Hello,

We build small assembly and filling machines and need a cam indexer to carry the dial. Steady motor rotation goes in, and the table moves one of eight stations for each turn of the input shaft, then stands locked. We need 400 a year at a middle price. You are a machine shop that buys in its castings; we know you have no cam grinder, and this volume won't pay for one.

The dial seats 150 mm above the bed on a 120 h6 spigot, 10 mm high, with six M8 threads on a 150 mm circle. At its centre, a fixed tooling plate must stand still 163 mm above the bed, on four M6 threads on a 58 mm circle, with a cable passage of at least 40 mm. A fixed guard bolts round the dial at 145 mm height, with four M10 on a 216 mm circle.

The input shaft lies 70 mm above the bed and 110 mm from the dial axis. It needs a 25 h6 end, 57 mm long, with a 7 mm keyway, on both sides. Our reducer fits either side: four M8, 114 mm wide by 74 mm high, on faces 210 mm apart. The bed has four M10 threads on 160 x 275 mm, the drive-side pair 190 mm from the dial axis. Across the shaft we have 350 mm. Our hoist takes 50 kg.

At 50 steps a minute the table must stand still for at least 0.25 s each time. It must work against 220 N m and carry 3,000 N downward and 6,000 N sideways at the dial seat. Stops must fall within 0.05 mm either way at 200 mm radius, without play. Each shaft end must take 260 N m, and a belt pull of 2,700 N at its middle.

The machines run two shifts indoors, in dust, and no oil may reach the product.

Regards

**Design reasoning**

**What the loads come to**

The sideways 6,000 N acts at the dial's spigot, about 155 mm above the bed, so it is mainly a tilting load. The 220 N m is the working torque, and it reverses in every step as the dial speeds up and brakes. Any play therefore shows at the dial. The mechanism must hold the table from both sides at every angle, moving or still.

**Which cam**

The input is horizontal and the table axis vertical. Plate cams on parallel shafts would need a bevel gear between, which adds its own play. A barrel cam under downward-pointing rollers would put those rollers on a 110 mm radius. With 26 mm rollers the ring is 246 mm across, wider than the guard's 216 mm bolt circle. Its rollers are also parallel, so moving the cam closer cannot take up play.

I choose a globoidal cam: a waisted cam whose tapered rib runs between rollers that point out from a turret. Neighbouring rollers stand 45 degrees apart, so the rib is a wedge. Pushing the cam toward the turret closes the play on both flanks.

**Splitting the turn between moving and standing**

At 50 steps a minute a turn lasts 1.2 s, so 0.25 s of standstill needs 75 degrees. I give it 90 degrees (0.30 s) and use 270 for the move.

The motion follows the modified sine law, with a peak velocity factor of 1.76. The table then peaks at 1.76 x 45/270 = 0.293 of input speed. At the rollers' mean radius of 69 mm the pressure angle is atan(69 x 0.293/41) = 26 degrees. Moving in 180 degrees would raise it to about 37. A cycloidal law peaks at 2.0 and gives 29.

In the dwell the rib runs straight round between two rollers. It has no lead, so table torque cannot turn the cam, and no separate lock is needed.

**Rollers and cam**

Eight bought needle followers, 26 mm across and 14 mm wide, sit in the turret. Each bears only on the flank toward the cam's middle, from 2 to 48 degrees off the line of centres. That is 46 degrees against a 45 degree step, so one roller takes over before the last lets go. Outside that range the flank falls back 0.3 mm.

At 220 N m one roller carries 220/0.069/cos 26° = about 3,550 N. The hardest place is near the cam's ends, where only about 8 mm of the roller lies on the rib. There 3,200 N gives roughly 1,100 MPa of contact pressure, taking the flank as flat. The 14 mm stud bends at about 140 MPa, with a lever of 11.6 mm.

That pressure needs a hard flank. A carburised cam distorts and must be ground along its track, which we cannot do. I use nitriding steel 41CrAlMo7: the track is cut on five axes from the ground bore, nitrided, then lapped and polished.

**Getting the cam into the box**

A cam in one piece with its shaft would be 110 mm across and 330 mm long. It passes neither the 78 mm side bores nor the 132 x 112 mm opening below. So the cam is separate. It goes in from below, and the shaft slides through it with a 14 x 9 key.

Two slotted nuts hold the cam, and moving them shifts it along the shaft to trim the stop position. The shaft is 42CrMo4 bar. Its weakest section is the end keyway: 260 N m on the 20.9 mm circle left there gives 145 MPa in shear. With the belt pull's bending that combines to about 260 MPa, well below the yield of about 650 MPa for this heat-treated steel. That is a static sum, without fatigue.

**Taking up play without grinding to size**

Each input bearing sits in a carrier bored 1 mm off centre. Four slots let it turn 10 degrees either way, which moves the cam 1 x sin 10° = 0.17 mm toward the turret or back. The alternative, boring the housing to a few microns, cannot follow wear. Shims under the carriers set the bearing preload. Neither the carriers nor their screws stand out past the reducer face.

**A still centre that takes the tilt**

One large slewing bearing under the table would leave the centre open, but the tooling plate would still need a column. I let that column do the work. A fixed post with a 45 mm bore carries two 75 x 105 x 20 taper bearings, and the turret runs round it. The bearing cups stand back to back, which widens the effective span.

The side load gives 6,000 x 0.133 = 800 N m at the post's foot. Eight M8 screws at about 17 kN each clamp it with 136 kN, and the joint would open near 1,700 N m. Stress in the post stays under 30 MPa, against a yield of about 300 MPa for C45, so its size comes from bearing bore and stiffness. The inner rings sit tight on the post, because play there would be play at the dial. A sleeve ground to length sets their preload.

Downward load passes through the lower bearing straight into the housing floor.

**Housing, oil and seals**

The housing is sand-cast iron with one core. A weldment would need many oil-tight seams and the same boring. The outer walls are about 10 mm to keep the mass down. The floor is 35 mm, because it holds the post (13.5 mm is left under the post's foot), and the two cheeks are 30 mm, to house the input bearing carriers. Both axes are bored in one set-up.

Cam, rollers and bearings run in 1.7 litres of oil standing 97 mm above the bed. The table and post seals sit 133 mm up or higher and meet only splash. The input seals are below the level. All have dust lips. The table's threads are blind from both sides, so no oil climbs through them. The 200 mm seal bore leaves 3 mm of metal beside the guard's M10 threads, so the seal cannot grow.

Bearings, followers, seals, nuts, key, dowels, screws, sight glass, breather and magnetic drain plug are bought.

**Order of assembly**

1. Press followers and bearing cups into the turret; screw on the table.
2. Measure over the inner rings and grind the sleeve. Warm the unit to 80 C, which opens the 75 mm rings by about 0.05 mm against 0.02 mm interference, and pass the post through.
3. Lower it into the housing and tighten the post from below.
4. Lift in the cam with its dwell rib between two rollers. Push the shaft through; fit nuts, bearings and carriers.
5. Turn the carriers until play is gone, clamp them, close the bottom and fill.

**Check against the request**

- Interfaces: met as specified, with the dial seat at 150 mm and the fixed plate at 163 mm.
- Cable passage: met, 45 mm through post and floor against 40 mm.
- Space across the shaft: met, 312 of 350 mm.
- Mass: expected about 42 kg, or 44 with oil; to be weighed.
- Standstill: met, 0.30 s.
- 220 N m: strength of studs and flanks not shown yet; their stresses, with preload added, must be compared with the follower maker's load limit and the nitrided flank's fatigue limit; flank wear and follower life to be tested.
- 3,000 N down and 6,000 N sideways: strength met at the post and its joint; the floor under the post's foot still to be calculated; bearing life and table deflection to be tested.
- 260 N m and 2,700 N on a shaft end: static shaft strength met, 260 against 650 MPa; fatigue at keyway and shoulder, and the key's flank pressure of about 160 MPa, to be checked before release; bearing life to be tested.
- Stops within 0.05 mm: to be tested. I expect 30 arc seconds, or 0.03 mm at 200 mm.
- No play: to be tested through a full turn; the carriers take it out at assembly.
- Oil and dust: sealed by design; to be proved by running.
- Price: not costed; needs quotes for 400 a year and the cam's machining time.

Weak spots that remain:

- The nitrided case is thin beside a carburised one, and the contact is short near the cam's ends. The case depth has yet to be worked out.
- If the dial jams in mid-step, 260 N m at the input becomes nearly 890 N m at the table. An overload clutch belongs on the output. The model has none; can you fit one in the dial?
- The motor should start and stop only in the dwell. Please confirm that your control can do this.
- Renewing the output bearings means lifting out post and turret together and pressing them apart.

design.py (build123d, millimetres) builds the pieces and their assembly, and ends with product, the parts list, where each made piece names the folder of its shop programs. Its other words: bodies: what moves as one, the first standing still; joins: how the copies of a body hold; joints: a tree, each at 0 in the pose drawn; followers: pushed along until they touch; order: each copy with the way it comes from, and how far; show: about six seconds of the product at work; stands: false if it is held, hung or bolted down; mounted: what a wall, door or bench holds; pushed: stays until it is moved on; carries: the load of its use; yearly: how many are made in a year; spec: the ratings, loads, sizes and flows of such a product; fills: oil, gas, sand, potting or vacuum in a vessel, not drawn.

FILE: design.py
"""Table-type globoidal cam indexer, size 110: eight stops, 270 degree index, modified sine law."""
import math

from build123d import *


# Layout: the table turns about z, the input shaft about a line along x
CENTRES, SHAFT_Z = 110, 70
STOPS, INDEX = 8, 270  # stations, and degrees of input for one move
STEP = 360 / STOPS
FIT, PRESS = 0.02, 0.03  # play of a locating fit, which comes off the shaft; interference of a press fit
LEAD_IN = 0.8  # chamfer on bores that a seal enters
THREADS = {4: (0.7, 3.3), 5: (0.8, 4.2), 6: (1, 5), 8: (1.25, 6.8), 10: (1.5, 8.5)}  # pitch, tap drill

# Housing
FLANGE, FLANGE_R, FLANGE_Z, TOP_Z = 214, 67, 115, 145
DRUM_D, WAIST_X = 210, 104
FACE_X, CASE_L, CASE_Z0, CASE_Z1, CASE_TOP_R, CASE_LOW_R = 105, 140, 5, 140, 45, 30
FOOT_W, FOOT_T, FOOT_CORNER, FEET_Y = 200, 16, 7, ((-205, -156), (30, 100))
WEB_Y, WEB_R = -178.5, 4
BOLT_D, BOLTS = 11, [(x, y) for x in (-80, 80) for y in (-190, 85)]
FRONT_BOLTS, REAR_BOLTS = BOLTS[::2], BOLTS[1::2]
BOLT_SEAT_D, BOLT_SEAT_Z, BOLT_SEAT_H, FLAT_H = 21, 14.5, 5, 3  # flat seats for M10 washers in the drafted feet
FLANGE_PCD, FLANGE_TAP = 216, (10, 16)  # thread and its depth
REDUCER_GRID, REDUCER_TAP = (114, 74), (8, 16)
DRAFT, STOCK = 1, 3  # cast faces lean away from the middle plane
SLOPE = math.tan(math.radians(DRAFT))
CROWN = SLOPE * FACE_X / 2
RAW_Z = (-STOCK - 2 * CROWN, TOP_Z + STOCK + 2 * CROWN)
WALL, ROOM_D, CHEEK_X, FLOOR_Z, CAST_R = 10, 188, 75, 35, 4  # the thick floor takes the post's bending
ROOF_Z = CASE_Z1 - WALL
PAD_D, PAD_Z = 102, 33  # spot face for the lower cone, clear of its cage
HEAD_ROOM_D, SEAL_STOP_D, SEAL_STOP_Z = 80, 192, 127  # recess for the post's screws; bore under the table seal
LUG_D, BACK_Y = 26, 87  # metal behind the flange threads and the oil ports
HATCH, HATCH_R, HATCH_Z = (132, 112), 8, 8.5  # cam opening
DRAIN_X, DRAIN_Y, DRAIN_Z, DRAIN_BORE, DRAIN_L, DRAIN_BOSS = -57, 96, 19, 12, 158, 12  # passage from the well under the cam
PORT_D, PORT_PITCH, PORT_TAP, PORT_DRILL, PORT_SEAT_D = 16, 1.5, 16, 19, 30  # oil ports M16 x 1.5
PORT_X, PORT_Y, OIL_Z, BREATHER_Z = 15, 98, 97, 112  # the oil stands 5 up the rollers of the upper bearing

# Bottom plate
PLATE_RIM, PLATE_T, PLATE_HOLE, PLATE_TAP, GASKET_T, GASKET_SET = 15, 4, 5.5, (5, 13), 1, 0.85
PLATE_SCREWS = [(i * x, y) for i in (-1, 1) for x, y in ((24, -63), (69, -58), (73, 0), (69, 58), (24, 63))]
PLATE_Z = HATCH_Z - GASKET_SET - PLATE_T

# Standard parts
INPUT_BEARING, OUTPUT_BEARING = (35, 62, 18, 14), (75, 105, 20, 16)  # ISO 355: d, D, T, C
INPUT_SEAT, OUTPUT_SEAT = INPUT_BEARING[1] - PRESS, OUTPUT_BEARING[1] - PRESS
CAGE = 4  # room for the cage behind a cup
INPUT_SEAL, POST_SEAL, TABLE_SEAL, RUBBER_PRESS = (35, 52, 7), (85, 110, 12), (170, 200, 12), 0.3  # DIN 3760, with its allowance on the outside
CAM_NUT = (45, 65, 56, 10, 6, 2.5)  # KM9: thread, outside, face, width, slot, its depth
CAM_WASHER = (69, 1.25, 6)  # MB9: outside, thickness, inner tab
CAM_PITCH, TAB_H, TAB_SLOT_H = 1.5, 2.5, 3
KEY_W, KEY_H, KEY_L, KEY_SEAT, KEY_HUB = 14, 9, 56, 5.5, 3.8  # DIN 6885
CORD, GROOVE_W, GROOVE_H = 2.5, 3.3, 2  # O-rings
COPPER_RING, SMALL_WASHER = (16, 20, 1.5), (4.3, 8, 0.5)  # DIN 7603, ISO 7092

# Cam and followers
ROLLER_D, ROLLER_W, ROLLER_R, RACE_D = 26, 14, 62, 17  # ROLLER_R: from the table's axis to the roller's inner face
STUD_D, STUD_L, STUD_COLLAR, STUD_SEAT_R, NOTCH_H = 14, 20, 20, 60, 2
CAM_D, CAM_L, CAM_BORE = 110, 100, 46
THROAT_R, TRACK_R, ROOT_R = 63, 79, 2.5  # waist and track floor are arcs about the table's axis
BEARS = (2, 48)  # degrees off the line of centres between which a roller bears on the rib: more than one step
RELIEF, RAMP = 0.3, 10  # outside them the flank falls back so far, over so many degrees
RIB_END, RIB_TAPER = 7, 18  # from this angle on, the rib's idle side is cut back until the rib ends

# Input shaft: ends 25 h6 with 7 N9 keyways, for JIS B 1301 keys 7 x 7
SHAFT_L, END_D, END_L, JOURNAL_D = 330, 25, 57, INPUT_BEARING[0]
KEYWAY_W, KEYWAY_H, KEYWAY_L = 7, 4.1, 45
CAM_SEAT, SEAT_X, THREAD_X, CONE_X, NECK_D = CAM_BORE - FIT, 44, (48, 66), 74, 42.5
CONE_SEAT, LIP_TRACK = JOURNAL_D + 0.02, JOURNAL_D - 0.1  # m5 and h11: the cone passes clear over the seal's track
COLLAR_X, CUP_X = SHAFT_L / 2 - END_L, CONE_X + INPUT_BEARING[2]
END_KEYWAY = (END_D / 2 - KEYWAY_H, SHAFT_L / 2, 2 * KEYWAY_L, KEYWAY_W)  # floor, middle, length and width of the cutter's sweep
CAM_KEYWAY = (CAM_BORE / 2 - KEY_SEAT, 0, KEY_L, KEY_W)
TAB_KEYWAY = (CAM_NUT[0] / 2 - TAB_SLOT_H, CONE_X, 2 * (CONE_X - SEAT_X - 1), CAM_WASHER[2])

# Eccentric bearing carriers
RECESS_D, CARRIER_RIM_D, CARRIER_FACE_D, CARRIER_STEP, CARRIER_PCD, NOTCH_D = 98.5, 98, 81.5, 5, 90, 10
CARRIER_D, CARRIER_L, CARRIER_SEAT, CARRIER_GROOVE, LIP_T, SHIM_T = 78, 28, 11, 17, 2, 1.7
ECCENTRIC, SLOT_W, SLOT_ARC, CARRIER_TAP = 1, 4.3, 20, (4, 10)  # turning the carriers moves the cam 0.17 either way
CARRIER_RING, POST_RING = CARRIER_D - 2 * GROOVE_H, OUTPUT_BEARING[0] - 1  # bores of the O-rings

# Table and centre post
TABLE_D, TABLE_Z, SPIGOT_D, SPIGOT_Z, DIAL_PCD, DIAL_TAP = 170, 150, 120, 160, 150, (8, 16)  # dial seat, spigot 120 h6
POST_D, POST_Z, POST_BORE, POST_PCD, POST_TAP = 85, 163, 45, 58, (6, 12)
TABLE_Z0, TABLE_BORE, SEAL_Z = 126, 86, 147
NOSE, NOSE_L = 3, 4  # lead-in of a seal's track: off the diameter, and its length
POST_Z0, SHOULDER_Z, ROOT_PCD = 22, 128, 60  # the post's foot is screwed down in a socket of the floor
SHANK_D = OUTPUT_BEARING[0] - FIT  # g6: the foot slides into the socket
POST_SEAT, POST_WAIST = OUTPUT_BEARING[0] + 0.02, OUTPUT_BEARING[0] - 0.5  # k6 seats hold the cones without play; relieved between them

# Turret and preload sleeve
HUB_D, HUB_Z, HUB_BORE, WELL_D, WELL_Z, CUP_WAY = 122, 38, 78, 98, 88, 106
PILOT_D, PILOT_Z, RIM_D, RIM_Z = 122, 134, 160, 118
JOINT_PCD, JOINT_HOLE, JOINT_TAP = 140, 9, (8, 14)
DOWEL_D, DOWEL_M6, DOWEL_L, DOWEL_OUT = 6, 6.012, 14, 6  # tight in table and post, from which they stand out
DOWEL_SLOT, DOWEL_CLEAR = (10, 6.03), 6.1  # a radial slot in the turret and a free hole in the floor: the dowels only set angles
SPOT_D, GRUB_D, GRUB_L, GRUB_R, GRUB_DRAW = 22, 6, 10, 45, 0.4  # the cone point bears on the notch's inner flank
LOWER_Z, UPPER_Z = PAD_Z + OUTPUT_BEARING[2], WELL_Z + CAGE  # backs of the cups
OILWAY_D, OILWAY_Z = 5, (82, 113)  # oil enters under the upper bearing, and air leaves over it
SLEEVE_BORE, SLEEVE_D, SLEEVE_Z = 75.2, 84, UPPER_Z + OUTPUT_BEARING[2]  # the sleeve comes out through the post seal

# Half sections of the turned pieces: (diameter, place along the axis, and a chamfer or, if negative, a fillet)
SHAFT_HALF = [(CAM_SEAT, SEAT_X, (CAM_SEAT - CAM_NUT[0]) / 2), (NECK_D, SEAT_X), (NECK_D, THREAD_X[0]), (CAM_NUT[0], THREAD_X[0]),
              (CAM_NUT[0], THREAD_X[1] - 1.25), (NECK_D, THREAD_X[1]), (NECK_D, CONE_X), (CONE_SEAT, CONE_X, -0.8),
              (CONE_SEAT, CUP_X), (LIP_TRACK, CUP_X + 1), (LIP_TRACK, COLLAR_X, 0.8), (END_D, COLLAR_X, -1), (END_D, SHAFT_L / 2, 1)]
CAM_HALF = [(CAM_D, CAM_L / 2, 1), (CAM_BORE, CAM_L / 2, 1)]
CARRIER_OUT = [(CARRIER_FACE_D, 0, 0.3), (CARRIER_FACE_D, -CARRIER_STEP), (CARRIER_RIM_D, -CARRIER_STEP),
               (CARRIER_RIM_D, -CARRIER_SEAT, 0.3), (CARRIER_D - FIT, -CARRIER_SEAT), (CARRIER_D - FIT, -CARRIER_L, 1)]
CARRIER_IN = [(INPUT_SEAT, -CARRIER_L, 0.5), (INPUT_SEAT, CUP_X - FACE_X), (56, CUP_X - FACE_X),
              (56, CUP_X - FACE_X + CAGE), (INPUT_SEAL[1], CUP_X - FACE_X + CAGE, 0.8), (INPUT_SEAL[1], -LIP_T),
              (JOURNAL_D + 1, -LIP_T), (JOURNAL_D + 1, 0)]
TABLE_OUT = [(SPIGOT_D, SPIGOT_Z, 0.5), (SPIGOT_D, TABLE_Z), (TABLE_D, TABLE_Z, 0.5), (TABLE_D, TABLE_Z0 + NOSE_L), (TABLE_D - NOSE, TABLE_Z0)]
TABLE_IN = [(PILOT_D, TABLE_Z0, 0.8), (PILOT_D, PILOT_Z + 0.5), (POST_SEAL[1], PILOT_Z + 0.5, 1), (POST_SEAL[1], SEAL_Z),
            (TABLE_BORE, SEAL_Z), (TABLE_BORE, SPIGOT_Z)]
TURRET_OUT = [(PILOT_D - FIT, PILOT_Z, 0.5), (PILOT_D - FIT, TABLE_Z0), (RIM_D, TABLE_Z0, 0.5), (RIM_D, RIM_Z, 0.5), (HUB_D, RIM_Z, -1), (HUB_D, HUB_Z, 1)]
TURRET_IN = [(OUTPUT_SEAT, HUB_Z, 0.5), (OUTPUT_SEAT, LOWER_Z), (WELL_D, LOWER_Z), (WELL_D, LOWER_Z + CAGE),
             (HUB_BORE, LOWER_Z + CAGE), (HUB_BORE, WELL_Z), (WELL_D, WELL_Z), (WELL_D, UPPER_Z), (OUTPUT_SEAT, UPPER_Z),
             (OUTPUT_SEAT, UPPER_Z + OUTPUT_BEARING[3]), (CUP_WAY, UPPER_Z + OUTPUT_BEARING[3] + 2), (CUP_WAY, PILOT_Z, 0.5)]
POST_OUT = [(SHANK_D - NOSE, POST_Z0), (SHANK_D, POST_Z0 + NOSE), (SHANK_D, PAD_Z), (POST_SEAT, PAD_Z + 1),
            (POST_SEAT, LOWER_Z), (POST_WAIST, LOWER_Z + 1), (POST_WAIST, UPPER_Z - 1), (POST_SEAT, UPPER_Z), (POST_SEAT, SHOULDER_Z, -0.6),
            (POST_D - NOSE, SHOULDER_Z), (POST_D, SHOULDER_Z + NOSE_L), (POST_D, POST_Z, 0.5)]
SLEEVE = [(SLEEVE_D, SHOULDER_Z, 0.3), (SLEEVE_D, SLEEVE_Z), (SLEEVE_BORE, SLEEVE_Z), (SLEEVE_BORE, SHOULDER_Z, 0.6)]

# The housing's bores about the table's axis: diameter, top, floor
POST_BORES = [(PAD_D, FLOOR_Z, PAD_Z), (OUTPUT_BEARING[0] + 2 * GROOVE_H, PAD_Z, PAD_Z - GROOVE_W), (OUTPUT_BEARING[0], PAD_Z, POST_Z0), (POST_BORE, PAD_Z, 0)]
TABLE_BORES = [(TABLE_SEAL[1], TOP_Z, TOP_Z - TABLE_SEAL[2]), (SEAL_STOP_D, TOP_Z, SEAL_STOP_Z)]

# Places
UP = (Align.CENTER, Align.CENTER, Align.MIN)
FLIP = Rot(180, 0, 0)
INPUT = Pos(0, -CENTRES, SHAFT_Z)
SIDES = [INPUT * Rot(0, 0, a) * Plane.YZ.location for a in (0, 180)]  # z points out along each shaft end, y up
CARRIERS = [side * Pos(0, -ECCENTRIC, FACE_X) for side in SIDES]
STATIONS = [Rot(0, 0, (k + 0.5) * STEP - 90) for k in range(STOPS)]
STUDS = [station * Pos(STUD_SEAT_R, 0, SHAFT_Z) * Rot(0, 90, 0) for station in STATIONS]
DRAIN, GLASS, BREATHER = PORTS = [Pos(*p) * Rot(-90, 0, 0) for p in ((DRAIN_X, DRAIN_Y, DRAIN_Z), (-PORT_X, PORT_Y, OIL_Z), (PORT_X, PORT_Y, BREATHER_Z))]
OILWAYS = [Rot(0, 0, a) * Pos(HUB_D / 2, 0, z) * Rot(0, 90, 0) for a in (90, 270) for z in OILWAY_Z]


def circle(pcd, count, start=0):
    return [place.position for place in PolarLocations(pcd / 2, count, start)]


FLANGE_HOLES, DIAL_HOLES, POST_HOLES = circle(FLANGE_PCD, 4, 45), circle(DIAL_PCD, 6, 30), circle(POST_PCD, 4)
REDUCER_HOLES = [place.position for place in GridLocations(*REDUCER_GRID, 2, 2)]
JOINT_HOLES = [p for p in circle(JOINT_PCD, STOPS) if abs(p.X) > 1]  # midway between the rollers, but not under the dial's holes
ROOT_HOLES, CARRIER_HOLES = circle(ROOT_PCD, 8, 22.5), circle(CARRIER_PCD, 4)
DOWEL_ANGLE = 1.5 * STEP
TABLE_DOWEL, POST_DOWEL = Rot(0, 0, DOWEL_ANGLE) * Pos(JOINT_PCD / 2, 0, TABLE_Z0), Pos(ROOT_PCD / 2, 0, POST_Z0)


def turned(rows, plane=Plane.XZ):
    with BuildPart() as part:
        with BuildSketch(plane) as half:
            Polygon(*[(d / 2, z) for d, z, *_ in rows], align=None)
            for d, z, size in (row for row in rows if len(row) == 3):
                (chamfer if size > 0 else fillet)(half.vertices().sort_by_distance((d / 2, z, 0))[0], abs(size))
        revolve(axis=Axis(plane.origin, plane.y_dir))
    return part.part


def both_ends(half):
    return [(d, -z, *edge) for d, z, *edge in half[::-1]] + half


def make_ring(bore, outside, width, z=0):
    return turned([(bore, z), (outside, z), (outside, z + width), (bore, z + width)])


def drilled(d, depth):
    """Depth of the tap drill: three pitches past the thread."""
    return math.ceil(depth + 3 * THREADS[d][0])


def tapped(d, depth):
    CounterBoreHole(THREADS[d][1] / 2, d / 2, depth, drilled(d, depth))


def case_outline(grown=0):
    """The cam chamber seen along the shaft, which is also the reducer face."""
    with BuildSketch() as outline:
        with Locations((-CENTRES, (CASE_Z0 + CASE_Z1) / 2)):
            Rectangle(CASE_L + 2 * grown, CASE_Z1 - CASE_Z0 + 2 * grown)
        fillet(outline.vertices().group_by(Axis.Y)[-1], CASE_TOP_R + grown)
        fillet(outline.vertices().group_by(Axis.Y)[0], CASE_LOW_R + grown)
    return outline.sketch


def oil_room():
    """The cored inside of the housing"""
    with BuildPart() as room:
        with BuildSketch(Plane.XY.offset(FLOOR_Z)) as plan:
            Circle(ROOM_D / 2)
            Rectangle(2 * ROOM_D, 2 * BACK_Y, mode=Mode.INTERSECT)
            Rectangle(2 * CHEEK_X, CENTRES + CASE_L / 2 - WALL, align=(Align.CENTER, Align.MAX))
            fillet(plan.vertices().group_by(Axis.Y)[1], WALL)
        extrude(amount=ROOF_Z - FLOOR_Z)
        fillet(room.edges().group_by(Axis.Y)[0].sort_by(Axis.Z)[-1], CASE_TOP_R - WALL)
        fillet([e for face in room.faces().filter_by(Axis.Z) for e in face.edges() if e.geom_type == GeomType.CIRCLE or e.center().Z < SHAFT_Z], CAST_R)
        with BuildSketch(Plane.XY.offset(FLANGE_Z)):
            with Locations(FLANGE_HOLES):
                Circle(LUG_D / 2)
        extrude(amount=ROOF_Z, mode=Mode.SUBTRACT)
    return room.part


def drafted(outline, reach):
    """An outline on the mould's parting plane, drawn out to both sides."""
    with BuildPart() as part:
        extrude(Plane.YZ * outline, reach, taper=DRAFT)
        mirror(about=Plane.YZ)
    return part.part


def block(y0, y1, z0, z1, ledge=None):
    """A rectangle for that plane; a ledge (y, z) takes its upper front corner out and leaves a blend."""
    with BuildSketch() as outline:
        with Locations((y0, z0)):
            Rectangle(y1 - y0, z1 - z0, align=Align.MIN)
        if ledge:
            with Locations(ledge):
                RectangleRounded(CASE_L, CASE_L, WEB_R, align=(Align.MAX, Align.MIN), mode=Mode.SUBTRACT)
    return outline.sketch


def casting():
    """The outside of the housing as cast, with stock on base, flange and reducer faces."""
    half, (front, rear) = FLANGE / 2, FEET_Y
    foot_z = FOOT_T + BOLTS[-1][0] * SLOPE
    with BuildPart() as body:
        with BuildSketch() as plan:  # top flange; its front half runs down as the side walls
            Polygon(*[(i * x, i * (half - abs(x) * SLOPE)) for i in (1, -1) for x in (half, 0, -half)], align=None)
            fillet([v for v in plan.vertices() if abs(v.X) > 1], FLANGE_R)
        extrude(amount=RAW_Z[1])
        add(drafted(block(-FLANGE, 0, CASE_Z0 - CROWN, RAW_Z[1]) + block(0, FLANGE, FLANGE_Z - 2 * CROWN, RAW_Z[1]), half + 1), mode=Mode.INTERSECT)
        with BuildPart():  # turret chamber
            Cylinder(DRUM_D / 2, 2 * TOP_Z)
            add(drafted(block(-FLANGE, FLANGE, RAW_Z[0], ROOF_Z), half), mode=Mode.INTERSECT)
        add(drafted(case_outline(CROWN), FACE_X + STOCK))  # cam chamber
        add(drafted(block(-CENTRES, CASE_L / 2 - CENTRES + STOCK, CASE_Z0 - CROWN, CASE_Z1 + CROWN), WAIST_X))
        with BuildPart() as feet:  # the front one blends into a web
            add(drafted(block(*front, RAW_Z[0], CASE_Z0 + CASE_LOW_R, (WEB_Y - CROWN, foot_z)), FOOT_W / 2))
            add(drafted(block(*rear, RAW_Z[0], foot_z), FOOT_W / 2))
            chamfer([e for e in feet.edges().filter_by(Axis.Z) if abs(e.center().X) > 1 and e.center().Z < FOOT_T / 2], FOOT_CORNER)
        with BuildPart():  # boss for the drain plug
            add(drafted(block(*rear, 0, DRAIN_Z + PORT_SEAT_D / 2 + WEB_R), DRAIN_BOSS - DRAIN_X))
            split(bisect_by=Plane.YZ, keep=Keep.BOTTOM)
    return body.part


def make_housing():
    with BuildPart() as housing:
        add(casting())
        Box(SHAFT_L, 2 * SHAFT_L, TOP_Z, align=UP, mode=Mode.INTERSECT)
        for way in (1, -1):
            extrude(Plane.YZ.offset(way * FACE_X) * case_outline(), way * WALL, mode=Mode.SUBTRACT)
        add(oil_room(), mode=Mode.SUBTRACT)
        for d, top, floor in [*POST_BORES, *TABLE_BORES, (HEAD_ROOM_D, HATCH_Z, 0)]:
            with Locations((0, 0, floor)):
                Cylinder(d / 2, top - floor, align=UP, mode=Mode.SUBTRACT)
        with Locations(ROOT_HOLES):
            Hole(JOINT_HOLE / 2, PAD_Z)
        with Locations(POST_DOWEL):
            Hole(DOWEL_CLEAR / 2, DOWEL_OUT + 1)
        with Locations((0, 0, TOP_Z)):
            CounterSinkHole(TABLE_SEAL[1] / 2, TABLE_SEAL[1] / 2 + LEAD_IN, TABLE_SEAL[2], 90)
            with Locations(FLANGE_HOLES):
                tapped(*FLANGE_TAP)
        for rim, depth in ((0, FLOOR_Z), (PLATE_RIM + 1, HATCH_Z)):
            with BuildSketch(Pos(0, -CENTRES)):
                RectangleRounded(HATCH[0] + 2 * rim, HATCH[1] + 2 * rim, HATCH_R + rim)
            extrude(amount=depth, mode=Mode.SUBTRACT)
        with Locations(BOLTS):
            Hole(BOLT_D / 2, FOOT_T)
        with Locations((0, 0, BOLT_SEAT_Z)):  # spot faces in front; under the flange, flats that run out at the corners
            with Locations(FRONT_BOLTS):
                Cylinder(BOLT_SEAT_D / 2, BOLT_SEAT_H, align=UP, mode=Mode.SUBTRACT)
            with Locations([(x + math.copysign(BOLT_SEAT_D / 2, x), y + BOLT_SEAT_D / 2) for x, y in REAR_BOLTS]):
                Box(2 * BOLT_SEAT_D, 2 * BOLT_SEAT_D, FLAT_H, align=UP, mode=Mode.SUBTRACT)
        with Locations([side * Pos(0, 0, FACE_X) for side in SIDES]), Locations(REDUCER_HOLES):
            tapped(*REDUCER_TAP)
        with Locations([carrier * Pos(0, 0, -CARRIER_SEAT - SHIM_T) for carrier in CARRIERS]):
            Cylinder(RECESS_D / 2, CARRIER_L, align=UP, mode=Mode.SUBTRACT)
            CounterSinkHole(CARRIER_D / 2, CARRIER_D / 2 + LEAD_IN, CARRIER_L, 90)
            with Locations(CARRIER_HOLES):
                tapped(*CARRIER_TAP)
        with Locations(Pos(0, -CENTRES, HATCH_Z) * FLIP), Locations(PLATE_SCREWS):
            tapped(*PLATE_TAP)
        with Locations(PORTS):
            CounterBoreHole((PORT_D - PORT_PITCH) / 2, PORT_D / 2, PORT_TAP, PORT_DRILL)
            Cylinder(PORT_SEAT_D / 2, WALL, align=UP, mode=Mode.SUBTRACT)
        with Locations(DRAIN):
            Hole(DRAIN_BORE / 2, DRAIN_L)
    return housing.part


def modified_sine(t):
    """Share of the move done, and its rate, at the share t of the index angle."""
    if t > 0.5:
        done, rate = modified_sine(1 - t)
        return 1 - done, rate
    a, size, speed, start = (4 * math.pi * t, 1 / 4, 1, 0) if t < 1 / 8 else (math.pi * (1 + 4 * t) / 3, 9 / 4, 3, 2)
    return (start + math.pi * t - size * math.sin(a)) / (4 + math.pi), math.pi * (1 - speed * math.cos(a)) / (4 + math.pi)


def table_motion(angle):
    """The table's angle, and its speed over the cam's, at this input angle. The dwell begins with the keyways up; the move starts when they face the table."""
    turns, rest = divmod(angle - (360 - INDEX), 360)
    done, rate = modified_sine(min(rest / INDEX, 1))
    return STEP * (turns + done), rate * STEP / INDEX


def eased(degrees):
    """Rises smoothly from 0 to 1 along a ramp."""
    return math.sin(math.pi / 2 * min(max(degrees / RAMP, 0), 1)) ** 2


def track_point(angle, side, r, inset=0):
    """A point of the track beside a roller's line of contact, r from the table's axis. Only the flank toward the cam's middle bears."""
    table, ratio = table_motion(angle)
    swing = table - STEP / 2
    off = -side * swing
    across = ROLLER_D / 2 - inset + RELIEF * (eased(BEARS[0] - off) + eased(off - BEARS[1]))
    lead = math.atan2(r * ratio, CENTRES - r * math.cos(math.radians(swing)))
    opening = (RIB_TAPER + TRACK_R - r) * eased((-off - RIB_END) / 1.5)
    on_roller = Vector(side * (across * math.cos(lead) + opening), -r, -side * across * math.sin(lead))
    return (on_roller.rotate(Axis.Z, swing) + (0, CENTRES, 0)).rotate(Axis.X, angle)


def track_section(angle):
    foot = TRACK_R - ROOT_R
    flank = [(STUD_SEAT_R + (foot - STUD_SEAT_R) * k / 3, 0) for k in range(4)]
    root = [(foot + ROOT_R * math.sin(k * math.pi / 6), ROOT_R * (1 - math.cos(k * math.pi / 6))) for k in range(4)]
    with BuildLine() as section:
        add([Edge.make_spline([track_point(angle, side, *p) for p in curve], parameters=[0, 1, 2, 3]) for side in (-1, 1) for curve in (flank, root)])
        for p in (flank[0], root[-1]):
            Line([track_point(angle, side, *p) for side in (-1, 1)])
    return section.wire()


def make_cam():
    """Right-hand globoidal cam: at every angle two rollers grip its rib from opposite sides"""
    track = Solid.make_loft([track_section(angle) for angle in range(-180, 631, 5)])
    with BuildPart() as cam:
        add(turned(both_ends(CAM_HALF), Plane.YX))
        Torus(CENTRES, THROAT_R, rotation=(0, 90, 0), mode=Mode.SUBTRACT)
        Box(CAM_L, KEY_W, CAM_BORE / 2 + KEY_HUB, align=UP, mode=Mode.SUBTRACT)
        add(track, mode=Mode.SUBTRACT)
    return cam.part


def make_input_shaft():
    with BuildPart() as shaft:
        add(turned(both_ends(SHAFT_HALF + [(0, SHAFT_L / 2)]), Plane.YX))
        for floor, x, length, width in (END_KEYWAY, CAM_KEYWAY, TAB_KEYWAY):
            with BuildSketch(Plane.XY.offset(floor)), Locations((-x, 0), (x, 0)):
                SlotOverall(length, width)
            extrude(amount=KEY_H, mode=Mode.SUBTRACT)
    return shaft.part


def make_carrier():
    with BuildPart() as carrier:
        add(turned([(0, 0), *CARRIER_OUT, (0, -CARRIER_L)]))
        add(make_ring(CARRIER_D - 2 * GROOVE_H, CARRIER_D + 1, GROOVE_W, -CARRIER_GROOVE - GROOVE_W), mode=Mode.SUBTRACT)
        with Locations((0, ECCENTRIC)):
            add(turned([(0, -CARRIER_L - 1), (CARRIER_D, -CARRIER_L - 1), (CARRIER_D, -CARRIER_L), *CARRIER_IN, (0, 0)]), mode=Mode.SUBTRACT)
        with Locations((0, 0, -CARRIER_STEP)), Locations(CARRIER_HOLES):  # notches at the screw heads
            Cylinder(NOTCH_D / 2, CARRIER_STEP, align=UP, mode=Mode.SUBTRACT)
        with BuildSketch(), PolarLocations(0, len(CARRIER_HOLES)):  # screw slots; a pin spanner in their ends turns it
            SlotArc(Edge.make_circle(CARRIER_PCD / 2, start_angle=-SLOT_ARC / 2, end_angle=SLOT_ARC / 2), SLOT_W)
        extrude(amount=CARRIER_SEAT, dir=(0, 0, -1), mode=Mode.SUBTRACT)
    return carrier.part


def make_carrier_shim():
    """Ground at assembly to the thickness that preloads the input bearings"""
    with BuildPart() as shim:
        add(make_ring(CARRIER_D + 1, CARRIER_RIM_D, SHIM_T))
        with Locations(CARRIER_HOLES):
            Hole(SLOT_W / 2)
    return shim.part


def make_table():
    with BuildPart() as table:
        add(turned(TABLE_OUT + TABLE_IN))
        with Locations((0, 0, TABLE_Z)), Locations(DIAL_HOLES):
            tapped(*DIAL_TAP)
        with Locations(JOINT_HOLES), Locations(Pos(0, 0, TABLE_Z0) * FLIP):
            tapped(*JOINT_TAP)
        with Locations(TABLE_DOWEL):
            Hole(DOWEL_D / 2, DOWEL_L - DOWEL_OUT + 0.5)
    return table.part


def make_turret():
    with BuildPart() as turret:
        add(turned(TURRET_OUT + TURRET_IN))
        with Locations(STUDS):
            Hole((STUD_D - PRESS) / 2, STUD_L + 4)
            Cylinder(SPOT_D / 2, ROLLER_W, align=UP, mode=Mode.SUBTRACT)
        with Locations(STATIONS), Locations((GRUB_R, 0, SHAFT_Z)):
            Cylinder(GRUB_D / 2, WELL_Z - SHAFT_Z, align=UP, mode=Mode.SUBTRACT)
        with Locations(JOINT_HOLES):
            Hole(JOINT_HOLE / 2)
        with BuildSketch(TABLE_DOWEL):
            SlotOverall(*DOWEL_SLOT)
        extrude(amount=-DOWEL_OUT - 0.5, mode=Mode.SUBTRACT)
        with Locations(OILWAYS):
            Hole(OILWAY_D / 2, HUB_D / 4)
    return turret.part


def make_centre_post():
    with BuildPart() as post:
        add(turned(POST_OUT + [(POST_BORE, POST_Z, 0.5), (POST_BORE, POST_Z0, 0.5)]))
        with Locations(ROOT_HOLES), Locations(Pos(0, 0, POST_Z0) * FLIP):
            tapped(*JOINT_TAP)
        with Locations(POST_DOWEL):
            Hole(DOWEL_D / 2, DOWEL_L - DOWEL_OUT + 0.5)
        with Locations((0, 0, POST_Z)), Locations(POST_HOLES):
            tapped(*POST_TAP)
    return post.part


def make_preload_sleeve():
    """Between the post's shoulder and the upper cone; ground to the length that preloads the output bearings"""
    return turned(SLEEVE)


def make_bottom_plate(thickness=PLATE_T):
    with BuildPart() as plate:
        with BuildSketch():
            RectangleRounded(HATCH[0] + 2 * PLATE_RIM, HATCH[1] + 2 * PLATE_RIM, HATCH_R + PLATE_RIM)
            with Locations(PLATE_SCREWS):
                Circle(PLATE_HOLE / 2, mode=Mode.SUBTRACT)
        extrude(amount=thickness)
    return plate.part


def make_gasket():
    with BuildPart() as gasket:
        add(make_bottom_plate(GASKET_T))
        with BuildSketch():
            RectangleRounded(*HATCH, HATCH_R)
        extrude(amount=GASKET_T, mode=Mode.SUBTRACT)
    return gasket.part


def raceway(bore, outside, z):
    """Diameter of a taper bearing's outer race at z from the cup's back."""
    return 0.35 * bore + 0.65 * outside + 2 * z * math.tan(math.radians(14))


def make_cup(bore, outside, width, cup):
    return turned([(raceway(bore, outside, 0), 0), (outside, 0, -1.5), (outside, cup), (raceway(bore, outside, cup), cup)])


def make_cone(bore, outside, width, cup):
    """Inner ring, with its rollers and cage as one tapered band"""
    lip, rib = 0.72 * bore + 0.28 * outside, 0.45 * bore + 0.55 * outside
    return turned([(bore, 0), (lip, 0), (lip, 2), (raceway(bore, outside, 1) - 0.06, 1), (raceway(bore, outside, cup) - 0.06, cup),
                   (rib, cup + 1.5), (rib, width), (bore, width, -1.5)])


def make_lip_seal(d, outside, w):
    """The air side, with the dust lip, lies on z = 0; grease fills the room between the lips."""
    return turned([(outside + RUBBER_PRESS, 0, 0.5), (outside + RUBBER_PRESS, w, 0.5), (outside - 4.5, w), (outside - 4.5, 0.3 * w),
                   (d + 0.6 * w, 0.3 * w), (d + 0.7 * w, 0.95 * w), (d + 0.45 * w, 0.95 * w), (d, 0.7 * w), (d + 0.4 * w, 0.3 * w), (d, 0.08 * w), (d, 0)])


def make_o_ring(bore):
    with BuildPart() as ring:
        Torus((bore + CORD) / 2, CORD / 2)
    return ring.part


def make_slotted_nut(d, outside, face, width, slot, deep):
    with BuildPart() as nut:
        add(turned([(d, 0), (face, 0), (outside, deep), (outside, width), (d, width)]))
        with PolarLocations(outside / 2, 4):
            Box(2 * deep, slot, width, align=UP, mode=Mode.SUBTRACT)
    return nut.part


def make_tab_washer(nut, outside, t, tab):
    d, nut_d, face, _, slot, deep = nut
    with BuildPart() as washer:
        add(make_ring(d, face, t))
        with Locations((0, d / 2)):
            Box(tab - 0.2, 2 * TAB_H, t, align=UP)
        with PolarLocations((face + outside) / 4 - 0.5, 16, 360 / 17, 360 * 16 / 17):
            Box((outside - face) / 2 + 1, slot - 1, t, align=UP)
        with Locations((nut_d / 2 - deep + t, 0)):  # the tab that is bent into the nut
            for size in ((slot, slot - 0.2, t), (t, slot - 0.2, slot)):
                Box(*size, align=(Align.MAX, Align.CENTER, Align.MIN))
    return washer.part


def make_follower_stud():
    notch, face = GRUB_R + GRUB_DRAW - STUD_SEAT_R, ROLLER_R - STUD_SEAT_R
    end = face + ROLLER_W
    return turned([(0, -STUD_L), (STUD_D, -STUD_L, 0.8), (STUD_D, notch - NOTCH_H), (STUD_D - 2 * NOTCH_H, notch), (STUD_D, notch + NOTCH_H),
                   (STUD_D, 0), (STUD_COLLAR, 0), (STUD_COLLAR, face - 0.1), (RACE_D - 0.04, face - 0.1), (RACE_D - 0.04, end - 1.4),
                   (STUD_COLLAR, end - 1.4), (STUD_COLLAR, end), (0, end)])


def make_follower_roller():
    face = ROLLER_R - STUD_SEAT_R
    end = face + ROLLER_W
    return turned([(RACE_D, face), (ROLLER_D, face, 0.5), (ROLLER_D, end, 0.5), (STUD_COLLAR + 0.4, end), (STUD_COLLAR + 0.4, end - 1.5), (RACE_D, end - 1.5)])


def make_key():
    with BuildPart() as key:
        with BuildSketch():
            SlotOverall(KEY_L, KEY_W)
        extrude(amount=KEY_H)
    return key.part


def socketed(rows, flats, depth):
    """A screw or plug with a hexagon socket in its top."""
    with BuildPart() as screw:
        add(turned([(0, rows[0][1]), *rows, (0, rows[-1][1])]))
        with BuildSketch(Plane.XY.offset(rows[-1][1])):
            RegularPolygon(flats / 2, 6, major_radius=False)
        extrude(amount=-depth, mode=Mode.SUBTRACT)
    return screw.part


def make_screw(d, length, head_d, head_h, flats, edge=0.4):
    return socketed([(d, -length, min(d / 10, 1)), (d, 0), (head_d, 0), (head_d, head_h, edge)], flats, d / 2)


def make_set_screw():
    """The apex of its 90 degree point is the origin."""
    return socketed([(1.5, 0.75), (GRUB_D, GRUB_D / 2), (GRUB_D, 0.75 + GRUB_L, 0.5)], 3, 3.5)


def make_breather():
    with BuildPart() as breather:
        add(make_screw(PORT_D, 12, 21, 3, 8))
        Hole(1.5)
    return breather.part


def make_sight_glass():
    """Body and window as one"""
    with BuildPart() as glass:
        add(turned([(10, -11), (PORT_D, -11, 1), (PORT_D, 0), (22, 0), (22, 2), (10, 2)]))
        with BuildSketch(Plane.XY.offset(2)):
            RegularPolygon(19 / 2, 6, major_radius=False)
        extrude(amount=5)
    return glass.part


if __name__ == "__main__":
    carrier, shim, input_seal, carrier_ring = make_carrier(), make_carrier_shim(), make_lip_seal(LIP_TRACK, *INPUT_SEAL[1:]), make_o_ring(CARRIER_RING)
    cup, cone, nut, washer = make_cup(*INPUT_BEARING), make_cone(*INPUT_BEARING), make_slotted_nut(*CAM_NUT), make_tab_washer(CAM_NUT, *CAM_WASHER)
    stud, roller, set_screw = make_follower_stud(), make_follower_roller(), make_set_screw()
    m4, m5, m8 = make_screw(4, 16, 7, 4, 3), make_screw(5, 16, 9.5, 2.75, 3, -2.4), make_screw(8, 20, 13, 8, 6)
    long_m8, small_washer = make_screw(8, 25, 13, 8, 6), make_ring(*SMALL_WASHER)
    dowel = turned([(0, 0), (DOWEL_M6, 0, 0.6), (DOWEL_M6, DOWEL_L, 0.6), (0, DOWEL_L)])
    assembly = Compound(children=[
        Location() * make_housing(),  # Housing-1
        Location() * make_table(),  # Table-1
        Location() * make_turret(),  # Turret-1
        Location() * make_centre_post(),  # Centre post-1
        Location() * make_preload_sleeve(),  # Preload sleeve-1
        INPUT * make_input_shaft(),  # Input shaft-1
        INPUT * make_cam(),  # Cam-1
        *[place * carrier for place in CARRIERS],  # Carrier
        *[place * Pos(0, 0, -CARRIER_SEAT - SHIM_T) * shim for place in CARRIERS],  # Carrier shim
        Pos(0, -CENTRES, PLATE_Z) * make_bottom_plate(),  # Bottom plate-1
        Pos(0, -CENTRES, PLATE_Z + PLATE_T) * make_gasket(),  # Gasket-1
        *[place * stud for place in STUDS],  # Follower stud
        *[place * roller for place in STUDS],  # Follower roller
        *[place * Pos(GRUB_R, 0, SHAFT_Z + STUD_D / 2 - NOTCH_H + GRUB_DRAW) * set_screw for place in STATIONS],  # Set screw
        *[Pos(p.X, p.Y, RIM_Z) * FLIP * m8 for p in JOINT_HOLES],  # Table screw
        *[Pos(p.X, p.Y, HATCH_Z) * FLIP * long_m8 for p in ROOT_HOLES],  # Post screw
        *[place * Pos(0, 0, -DOWEL_OUT) * dowel for place in (TABLE_DOWEL, POST_DOWEL)],  # Dowel
        Pos(0, 0, UPPER_Z) * make_cup(*OUTPUT_BEARING),  # Upper bearing cup-1
        Pos(0, 0, UPPER_Z) * make_cone(*OUTPUT_BEARING),  # Upper bearing cone-1
        Pos(0, 0, LOWER_Z) * FLIP * make_cup(*OUTPUT_BEARING),  # Lower bearing cup-1
        Pos(0, 0, LOWER_Z) * FLIP * make_cone(*OUTPUT_BEARING),  # Lower bearing cone-1
        Pos(0, 0, SEAL_Z) * FLIP * make_lip_seal(*POST_SEAL),  # Post seal-1
        Pos(0, 0, TOP_Z) * FLIP * make_lip_seal(*TABLE_SEAL),  # Table seal-1
        Pos(0, 0, PAD_Z - GROOVE_W / 2) * make_o_ring(POST_RING),  # Post O-ring-1
        INPUT * Pos(0, 0, CAM_BORE / 2 - KEY_SEAT) * make_key(),  # Key-1
        *[side * Pos(0, 0, CAM_L / 2) * washer for side in SIDES],  # Shaft washer
        *[side * Pos(0, 0, CAM_L / 2 + CAM_WASHER[1]) * nut for side in SIDES],  # Shaft nut
        *[side * Pos(0, 0, CUP_X) * FLIP * cup for side in SIDES],  # Input bearing cup
        *[side * Pos(0, 0, CUP_X) * FLIP * cone for side in SIDES],  # Input bearing cone
        *[side * Pos(0, 0, FACE_X - LIP_T) * FLIP * input_seal for side in SIDES],  # Input seal
        *[place * Pos(0, 0, -CARRIER_GROOVE - GROOVE_W / 2) * carrier_ring for place in CARRIERS],  # Carrier O-ring
        *[place * Pos(p.X, p.Y, -CARRIER_STEP) * small_washer for place in CARRIERS for p in CARRIER_HOLES],  # Carrier washer
        *[place * Pos(p.X, p.Y, SMALL_WASHER[2] - CARRIER_STEP) * m4 for place in CARRIERS for p in CARRIER_HOLES],  # Carrier screw
        *[Pos(x, y - CENTRES, PLATE_Z) * FLIP * m5 for x, y in PLATE_SCREWS],  # Plate screw
        *[place * make_ring(*COPPER_RING) for place in PORTS],  # Sealing ring
        DRAIN * Pos(0, 0, COPPER_RING[2]) * make_screw(PORT_D, 12, 21, 3, 8),  # Drain plug-1
        BREATHER * Pos(0, 0, COPPER_RING[2]) * make_breather(),  # Breather-1
        GLASS * Pos(0, 0, COPPER_RING[2]) * make_sight_glass(),  # Sight glass-1
    ])


def copies(name, count):
    return [f"{name}-{k + 1}" for k in range(count)]


def bought(name, material, finish, **more):
    return {"bought": name, "material": material, "finish": finish, **more}


def thread(male, d, pitch, start, end):
    return {"male": male, "d": d, "pitch": pitch, "from": start, "to": end}


def put(names, way, travel):
    return {"put": names, "from": list(way), "travel": travel}


def outward(place):
    return [round(v, 6) for v in place.z_axis.direction]


ABOVE, BELOW, BEHIND = (0, 0, 1), (0, 0, -1), (0, 1, 0)
PAINT = "#85857c paint"
GROUND, RUBBER, STEEL = ("bearing steel 100Cr6", "ground steel"), ("rubber NBR", "black rubber"), ("steel C45", "bright steel")
PLUG_THREAD = [thread(True, PORT_D, PORT_PITCH, [0, 0, 0], [0, 0, -12])]
FOLLOWERS, ENDS = list(enumerate(STUDS, 1)), [(n, outward(side)) for n, side in enumerate(SIDES, 1)]

product = {
    "name": "Table-type globoidal cam indexer, size 110",
    "yearly": 400,
    "pieces": {
        "Housing": {"folder": "housing", "material": "cast iron", "finish": PAINT},
        "Table": {"folder": "table", "material": "steel C45", "finish": "ground steel"},
        "Turret": {"folder": "turret", "material": "alloy steel 42CrMo4", "finish": "steel"},
        "Centre post": {"folder": "centre_post", "material": "steel C45", "finish": "ground steel"},
        "Preload sleeve": {"folder": "preload_sleeve", "material": "steel C45", "finish": "steel"},
        "Input shaft": {"folder": "input_shaft", "material": "alloy steel 42CrMo4", "finish": "ground steel"},
        "Cam": {"folder": "cam", "material": "nitriding steel 41CrAlMo7", "finish": "steel"},  # nitrided, lapped and polished, for want of a cam grinder
        "Carrier": {"folder": "carrier", "material": "steel C45", "finish": PAINT},
        "Carrier shim": {"folder": "carrier_shim", "material": "steel DC01", "finish": "steel"},
        "Bottom plate": {"folder": "bottom_plate", "material": "mild steel S235", "finish": PAINT},
        "Gasket": {"folder": "gasket", "material": "rubber NBR", "finish": "black rubber"},
        **{f"Follower {part}": bought("needle cam follower 26 x 14, notched stud 14 x 20", *GROUND) for part in ("stud", "roller")},
        **{f"{name} bearing {ring}": bought(f"taper roller bearing {number}, {d} x {outside} x {width}", *GROUND)
           for name, number, (d, outside, width, _) in (("Input", 32007, INPUT_BEARING), ("Upper", 32915, OUTPUT_BEARING), ("Lower", 32915, OUTPUT_BEARING))
           for ring in ("cup", "cone")},
        "Input seal": bought("rotary shaft seal 35 x 52 x 7, type AS, nbr", *RUBBER),
        "Post seal": bought("rotary shaft seal 85 x 110 x 12, type AS, nbr", *RUBBER),
        "Table seal": bought("rotary shaft seal 170 x 200 x 12, type BS, nbr in a painted case", RUBBER[0], PAINT),
        **{f"{name} O-ring": bought(f"ORING {bore}x{CORD}", *RUBBER) for name, bore in (("Post", POST_RING), ("Carrier", CARRIER_RING))},
        "Shaft nut": bought("slotted lock nut KM9, M45 x 1.5", *STEEL, threads=[thread(False, CAM_NUT[0], CAM_PITCH, [0, 0, 0], [0, 0, CAM_NUT[3]])]),
        "Shaft washer": bought("tab washer MB9", "steel DC01", "steel"),
        "Carrier washer": bought("small washer ISO 7092 4.3 x 8 x 0.5, 300 HV, for M4", "steel C45", "blackened steel"),
        "Key": bought("parallel key DIN6885 A 14 x 9 x 56, steel C45", *STEEL),
        "Dowel": bought("hardened dowel pin 6 m6 x 14, steel, ISO 8734", *GROUND),
        "Set screw": bought("cone-point set screw DIN 914 M6x10, with locking patch", "alloy steel 42CrMo4", "blackened steel",
                            threads=[thread(True, GRUB_D, 1, [0, 0, GRUB_D / 2], [0, 0, GRUB_L])]),
        # Table, post, carrier and plate screws go in with thread locker
        "Table screw": {"bought": "ISO4762 M8x20"},
        "Post screw": {"bought": "ISO4762 M8x25"},
        "Carrier screw": {"bought": "ISO4762 M4x16"},
        "Plate screw": {"bought": "ISO7380 M5x16"},
        "Sealing ring": bought("flat sealing ring DIN 7603 16 x 20 x 1.5, copper, for M16", "copper", "copper"),
        "Drain plug": bought("magnetic screw plug DIN908 M16x1.5, steel, hexagon socket 8", "mild steel S235", "zinc steel", threads=PLUG_THREAD),
        "Breather": bought("breather plug M16x1.5 with sintered filter, hexagon socket 8", "brass C360", "brass", threads=PLUG_THREAD),
        "Sight glass": bought("screw-in oil sight glass M16x1.5, brass, hexagon 19", "brass C360", "brass", threads=[thread(True, PORT_D, PORT_PITCH, [0, 0, 0], [0, 0, -11])]),
    },
    "bodies": {
        "frame": ["Housing-1"],
        "input": ["Input shaft-1", "Cam-1", "Key-1", *copies("Shaft washer", 2), *copies("Shaft nut", 2), *copies("Input bearing cone", 2)],
        "table": ["Table-1", "Turret-1", "Upper bearing cup-1", "Lower bearing cup-1", "Post seal-1", "Dowel-1",
                  *copies("Follower stud", STOPS), *copies("Set screw", STOPS), *copies("Table screw", len(JOINT_HOLES))],
        **{f"roller {n}": [f"Follower roller-{n}"] for n, _ in FOLLOWERS},
    },
    # The dowels are a tap fit, m6 in H7, and shut in at both ends
    "joins": [
        *[[f"Follower stud-{n}", "Turret-1", "press"] for n, _ in FOLLOWERS],
        *[[f"{level} bearing {ring}-1", seat, "press"] for level in ("Upper", "Lower") for ring, seat in (("cup", "Turret-1"), ("cone", "Centre post-1"))],
        *[[f"{name}-{n}", f"Carrier-{n}", "press"] for name in ("Input bearing cup", "Input seal") for n, _ in ENDS],
        *[[name, "Input shaft-1", "press"] for name in copies("Input bearing cone", 2)],
        *[[name, "Table-1", "press"] for name in ("Post seal-1", "Dowel-1")],
        ["Dowel-2", "Centre post-1", "press"], ["Table seal-1", "Housing-1", "press"],
    ],
    # Settings are not listed: each carrier turns 10 degrees either way, and the nuts shift the cam along its key
    "joints": [
        {"name": "input", "type": "hinge", "on": "frame", "moves": "input", "at": [0, -CENTRES, SHAFT_Z], "axis": [-1, 0, 0]},
        {"name": "table", "type": "hinge", "on": "frame", "moves": "table", "at": [0, 0, SHAFT_Z], "axis": [0, 0, 1]},
        *[{"name": f"roller {n}", "type": "hinge", "on": "table", "moves": f"roller {n}", "at": list(place.position), "axis": outward(place)} for n, place in FOLLOWERS],
    ],
    # The cam holds the rollers both ways at every angle, so it also brakes and locks the table
    "followers": [{"joint": "table", "between": [name, "Cam-1"], "pushed": True} for name in copies("Follower roller", STOPS)],
    # The taper bearings come apart: each cup is pressed into its turret or carrier alone, never through the rollers
    # The turret and its cones are warmed to 80 C to take the post, and stand on a ring under the lower cone
    "order": [
        {"put": ["Housing-1"]},
        put(["Post O-ring-1"], ABOVE, 130),
        put(["Table seal-1"], ABOVE, 20),
        {"group": "table", "steps": [{"put": ["Table-1"]}, put(["Post seal-1"], BELOW, 30), put(["Dowel-1"], BELOW, 20)]},
        {"group": "post", "steps": [{"put": ["Centre post-1"]}, put(["Dowel-2"], BELOW, 20)]},
        {"group": "output", "steps": [
            {"put": ["Turret-1"]},
            *[put([f"Follower stud-{n}", f"Follower roller-{n}"], outward(place), 30) for n, place in FOLLOWERS],
            put(copies("Set screw", STOPS), ABOVE, 60),
            put(["Lower bearing cup-1", "Lower bearing cone-1"], BELOW, 30),
            put(["Upper bearing cup-1", "Upper bearing cone-1"], ABOVE, 50),
            put(["@table"], ABOVE, 30),
            put(copies("Table screw", len(JOINT_HOLES)), BELOW, 110),
            put(["Preload sleeve-1"], ABOVE, 60),
            put(["@post"], ABOVE, 160)]},
        put(["@output"], ABOVE, 160),
        put(copies("Post screw", len(ROOT_HOLES)), BELOW, 40),
        put(["Cam-1"], BELOW, 130),
        {"group": "shaft", "steps": [{"put": ["Input shaft-1"]}, put(["Key-1"], ABOVE, 15)]},
        put(["@shaft"], ENDS[0][1], 280),
        *[step for n, way in ENDS for step in (
            put([f"Shaft washer-{n}"], way, 120),
            put([f"Shaft nut-{n}"], way, 120),
            put([f"Input bearing cup-{n}", f"Input bearing cone-{n}"], way, 100),
            {"group": f"carrier {n}", "steps": [{"put": [f"Carrier-{n}"]}, *[put([f"{name}-{n}"], [-v for v in way], 35) for name in ("Input seal", "Carrier shim", "Carrier O-ring")]]},
            put([f"@carrier {n}"], way, 100),
            *[put(copies(name, 4 * n)[-4:], way, 30) for name in ("Carrier washer", "Carrier screw")])],
        put(["Gasket-1"], BELOW, 20),
        put(["Bottom plate-1"], BELOW, 20),
        put(copies("Plate screw", len(PLATE_SCREWS)), BELOW, 25),
        put(copies("Sealing ring", len(PORTS)), BEHIND, 20),
        put(["Drain plug-1", "Sight glass-1", "Breather-1"], BEHIND, 25),
    ],
    "show": [{"move": {"input": a, "table": table_motion(a)[0]}, "seconds": 0.08, "steady": True} for a in range(15, 1081, 15)],
    "carries": [{"on": ["Table-1"], "newtons": 3430}],
    "fills": [{"in": "Housing-1", "of": "mineral oil", "litres": 1.7}],
    "stands": False,
    "mounted": ["Housing-1"],
    "spec": {
        "size": [330, 312, 163], "grams": 42000, "watts": 750,
        "work": [{"drive": "input", "by": "motor", "out": "table", "travel": STEP, "newtons": 250000, "rated": 294000}],  # rated: what the input bears; the gear motor is the user's
        "loads": [{"on": "Table-1", "newtons": 6870, "way": [1, 0, 0], "at": [-SPIGOT_D / 2, 0, TABLE_Z + 5]},
                  {"on": "Input shaft-1", "newtons": 3040, "way": [0, 0, -1], "at": [COLLAR_X + END_L / 2, -CENTRES, SHAFT_Z]},
                  {"joint": "input", "newton_metres": 294}],
        "mates": [["Input shaft-1", "keyed shaft 25", [COLLAR_X, -CENTRES, SHAFT_Z], [1, 0, 0]],
                  ["Input shaft-1", "keyed shaft 25", [-COLLAR_X, -CENTRES, SHAFT_Z], [-1, 0, 0]],
                  ["Table-1", f"PCD {DIAL_PCD}"], ["Centre post-1", f"PCD {POST_PCD}"], ["Housing-1", f"PCD {FLANGE_PCD}"]],
    },
}
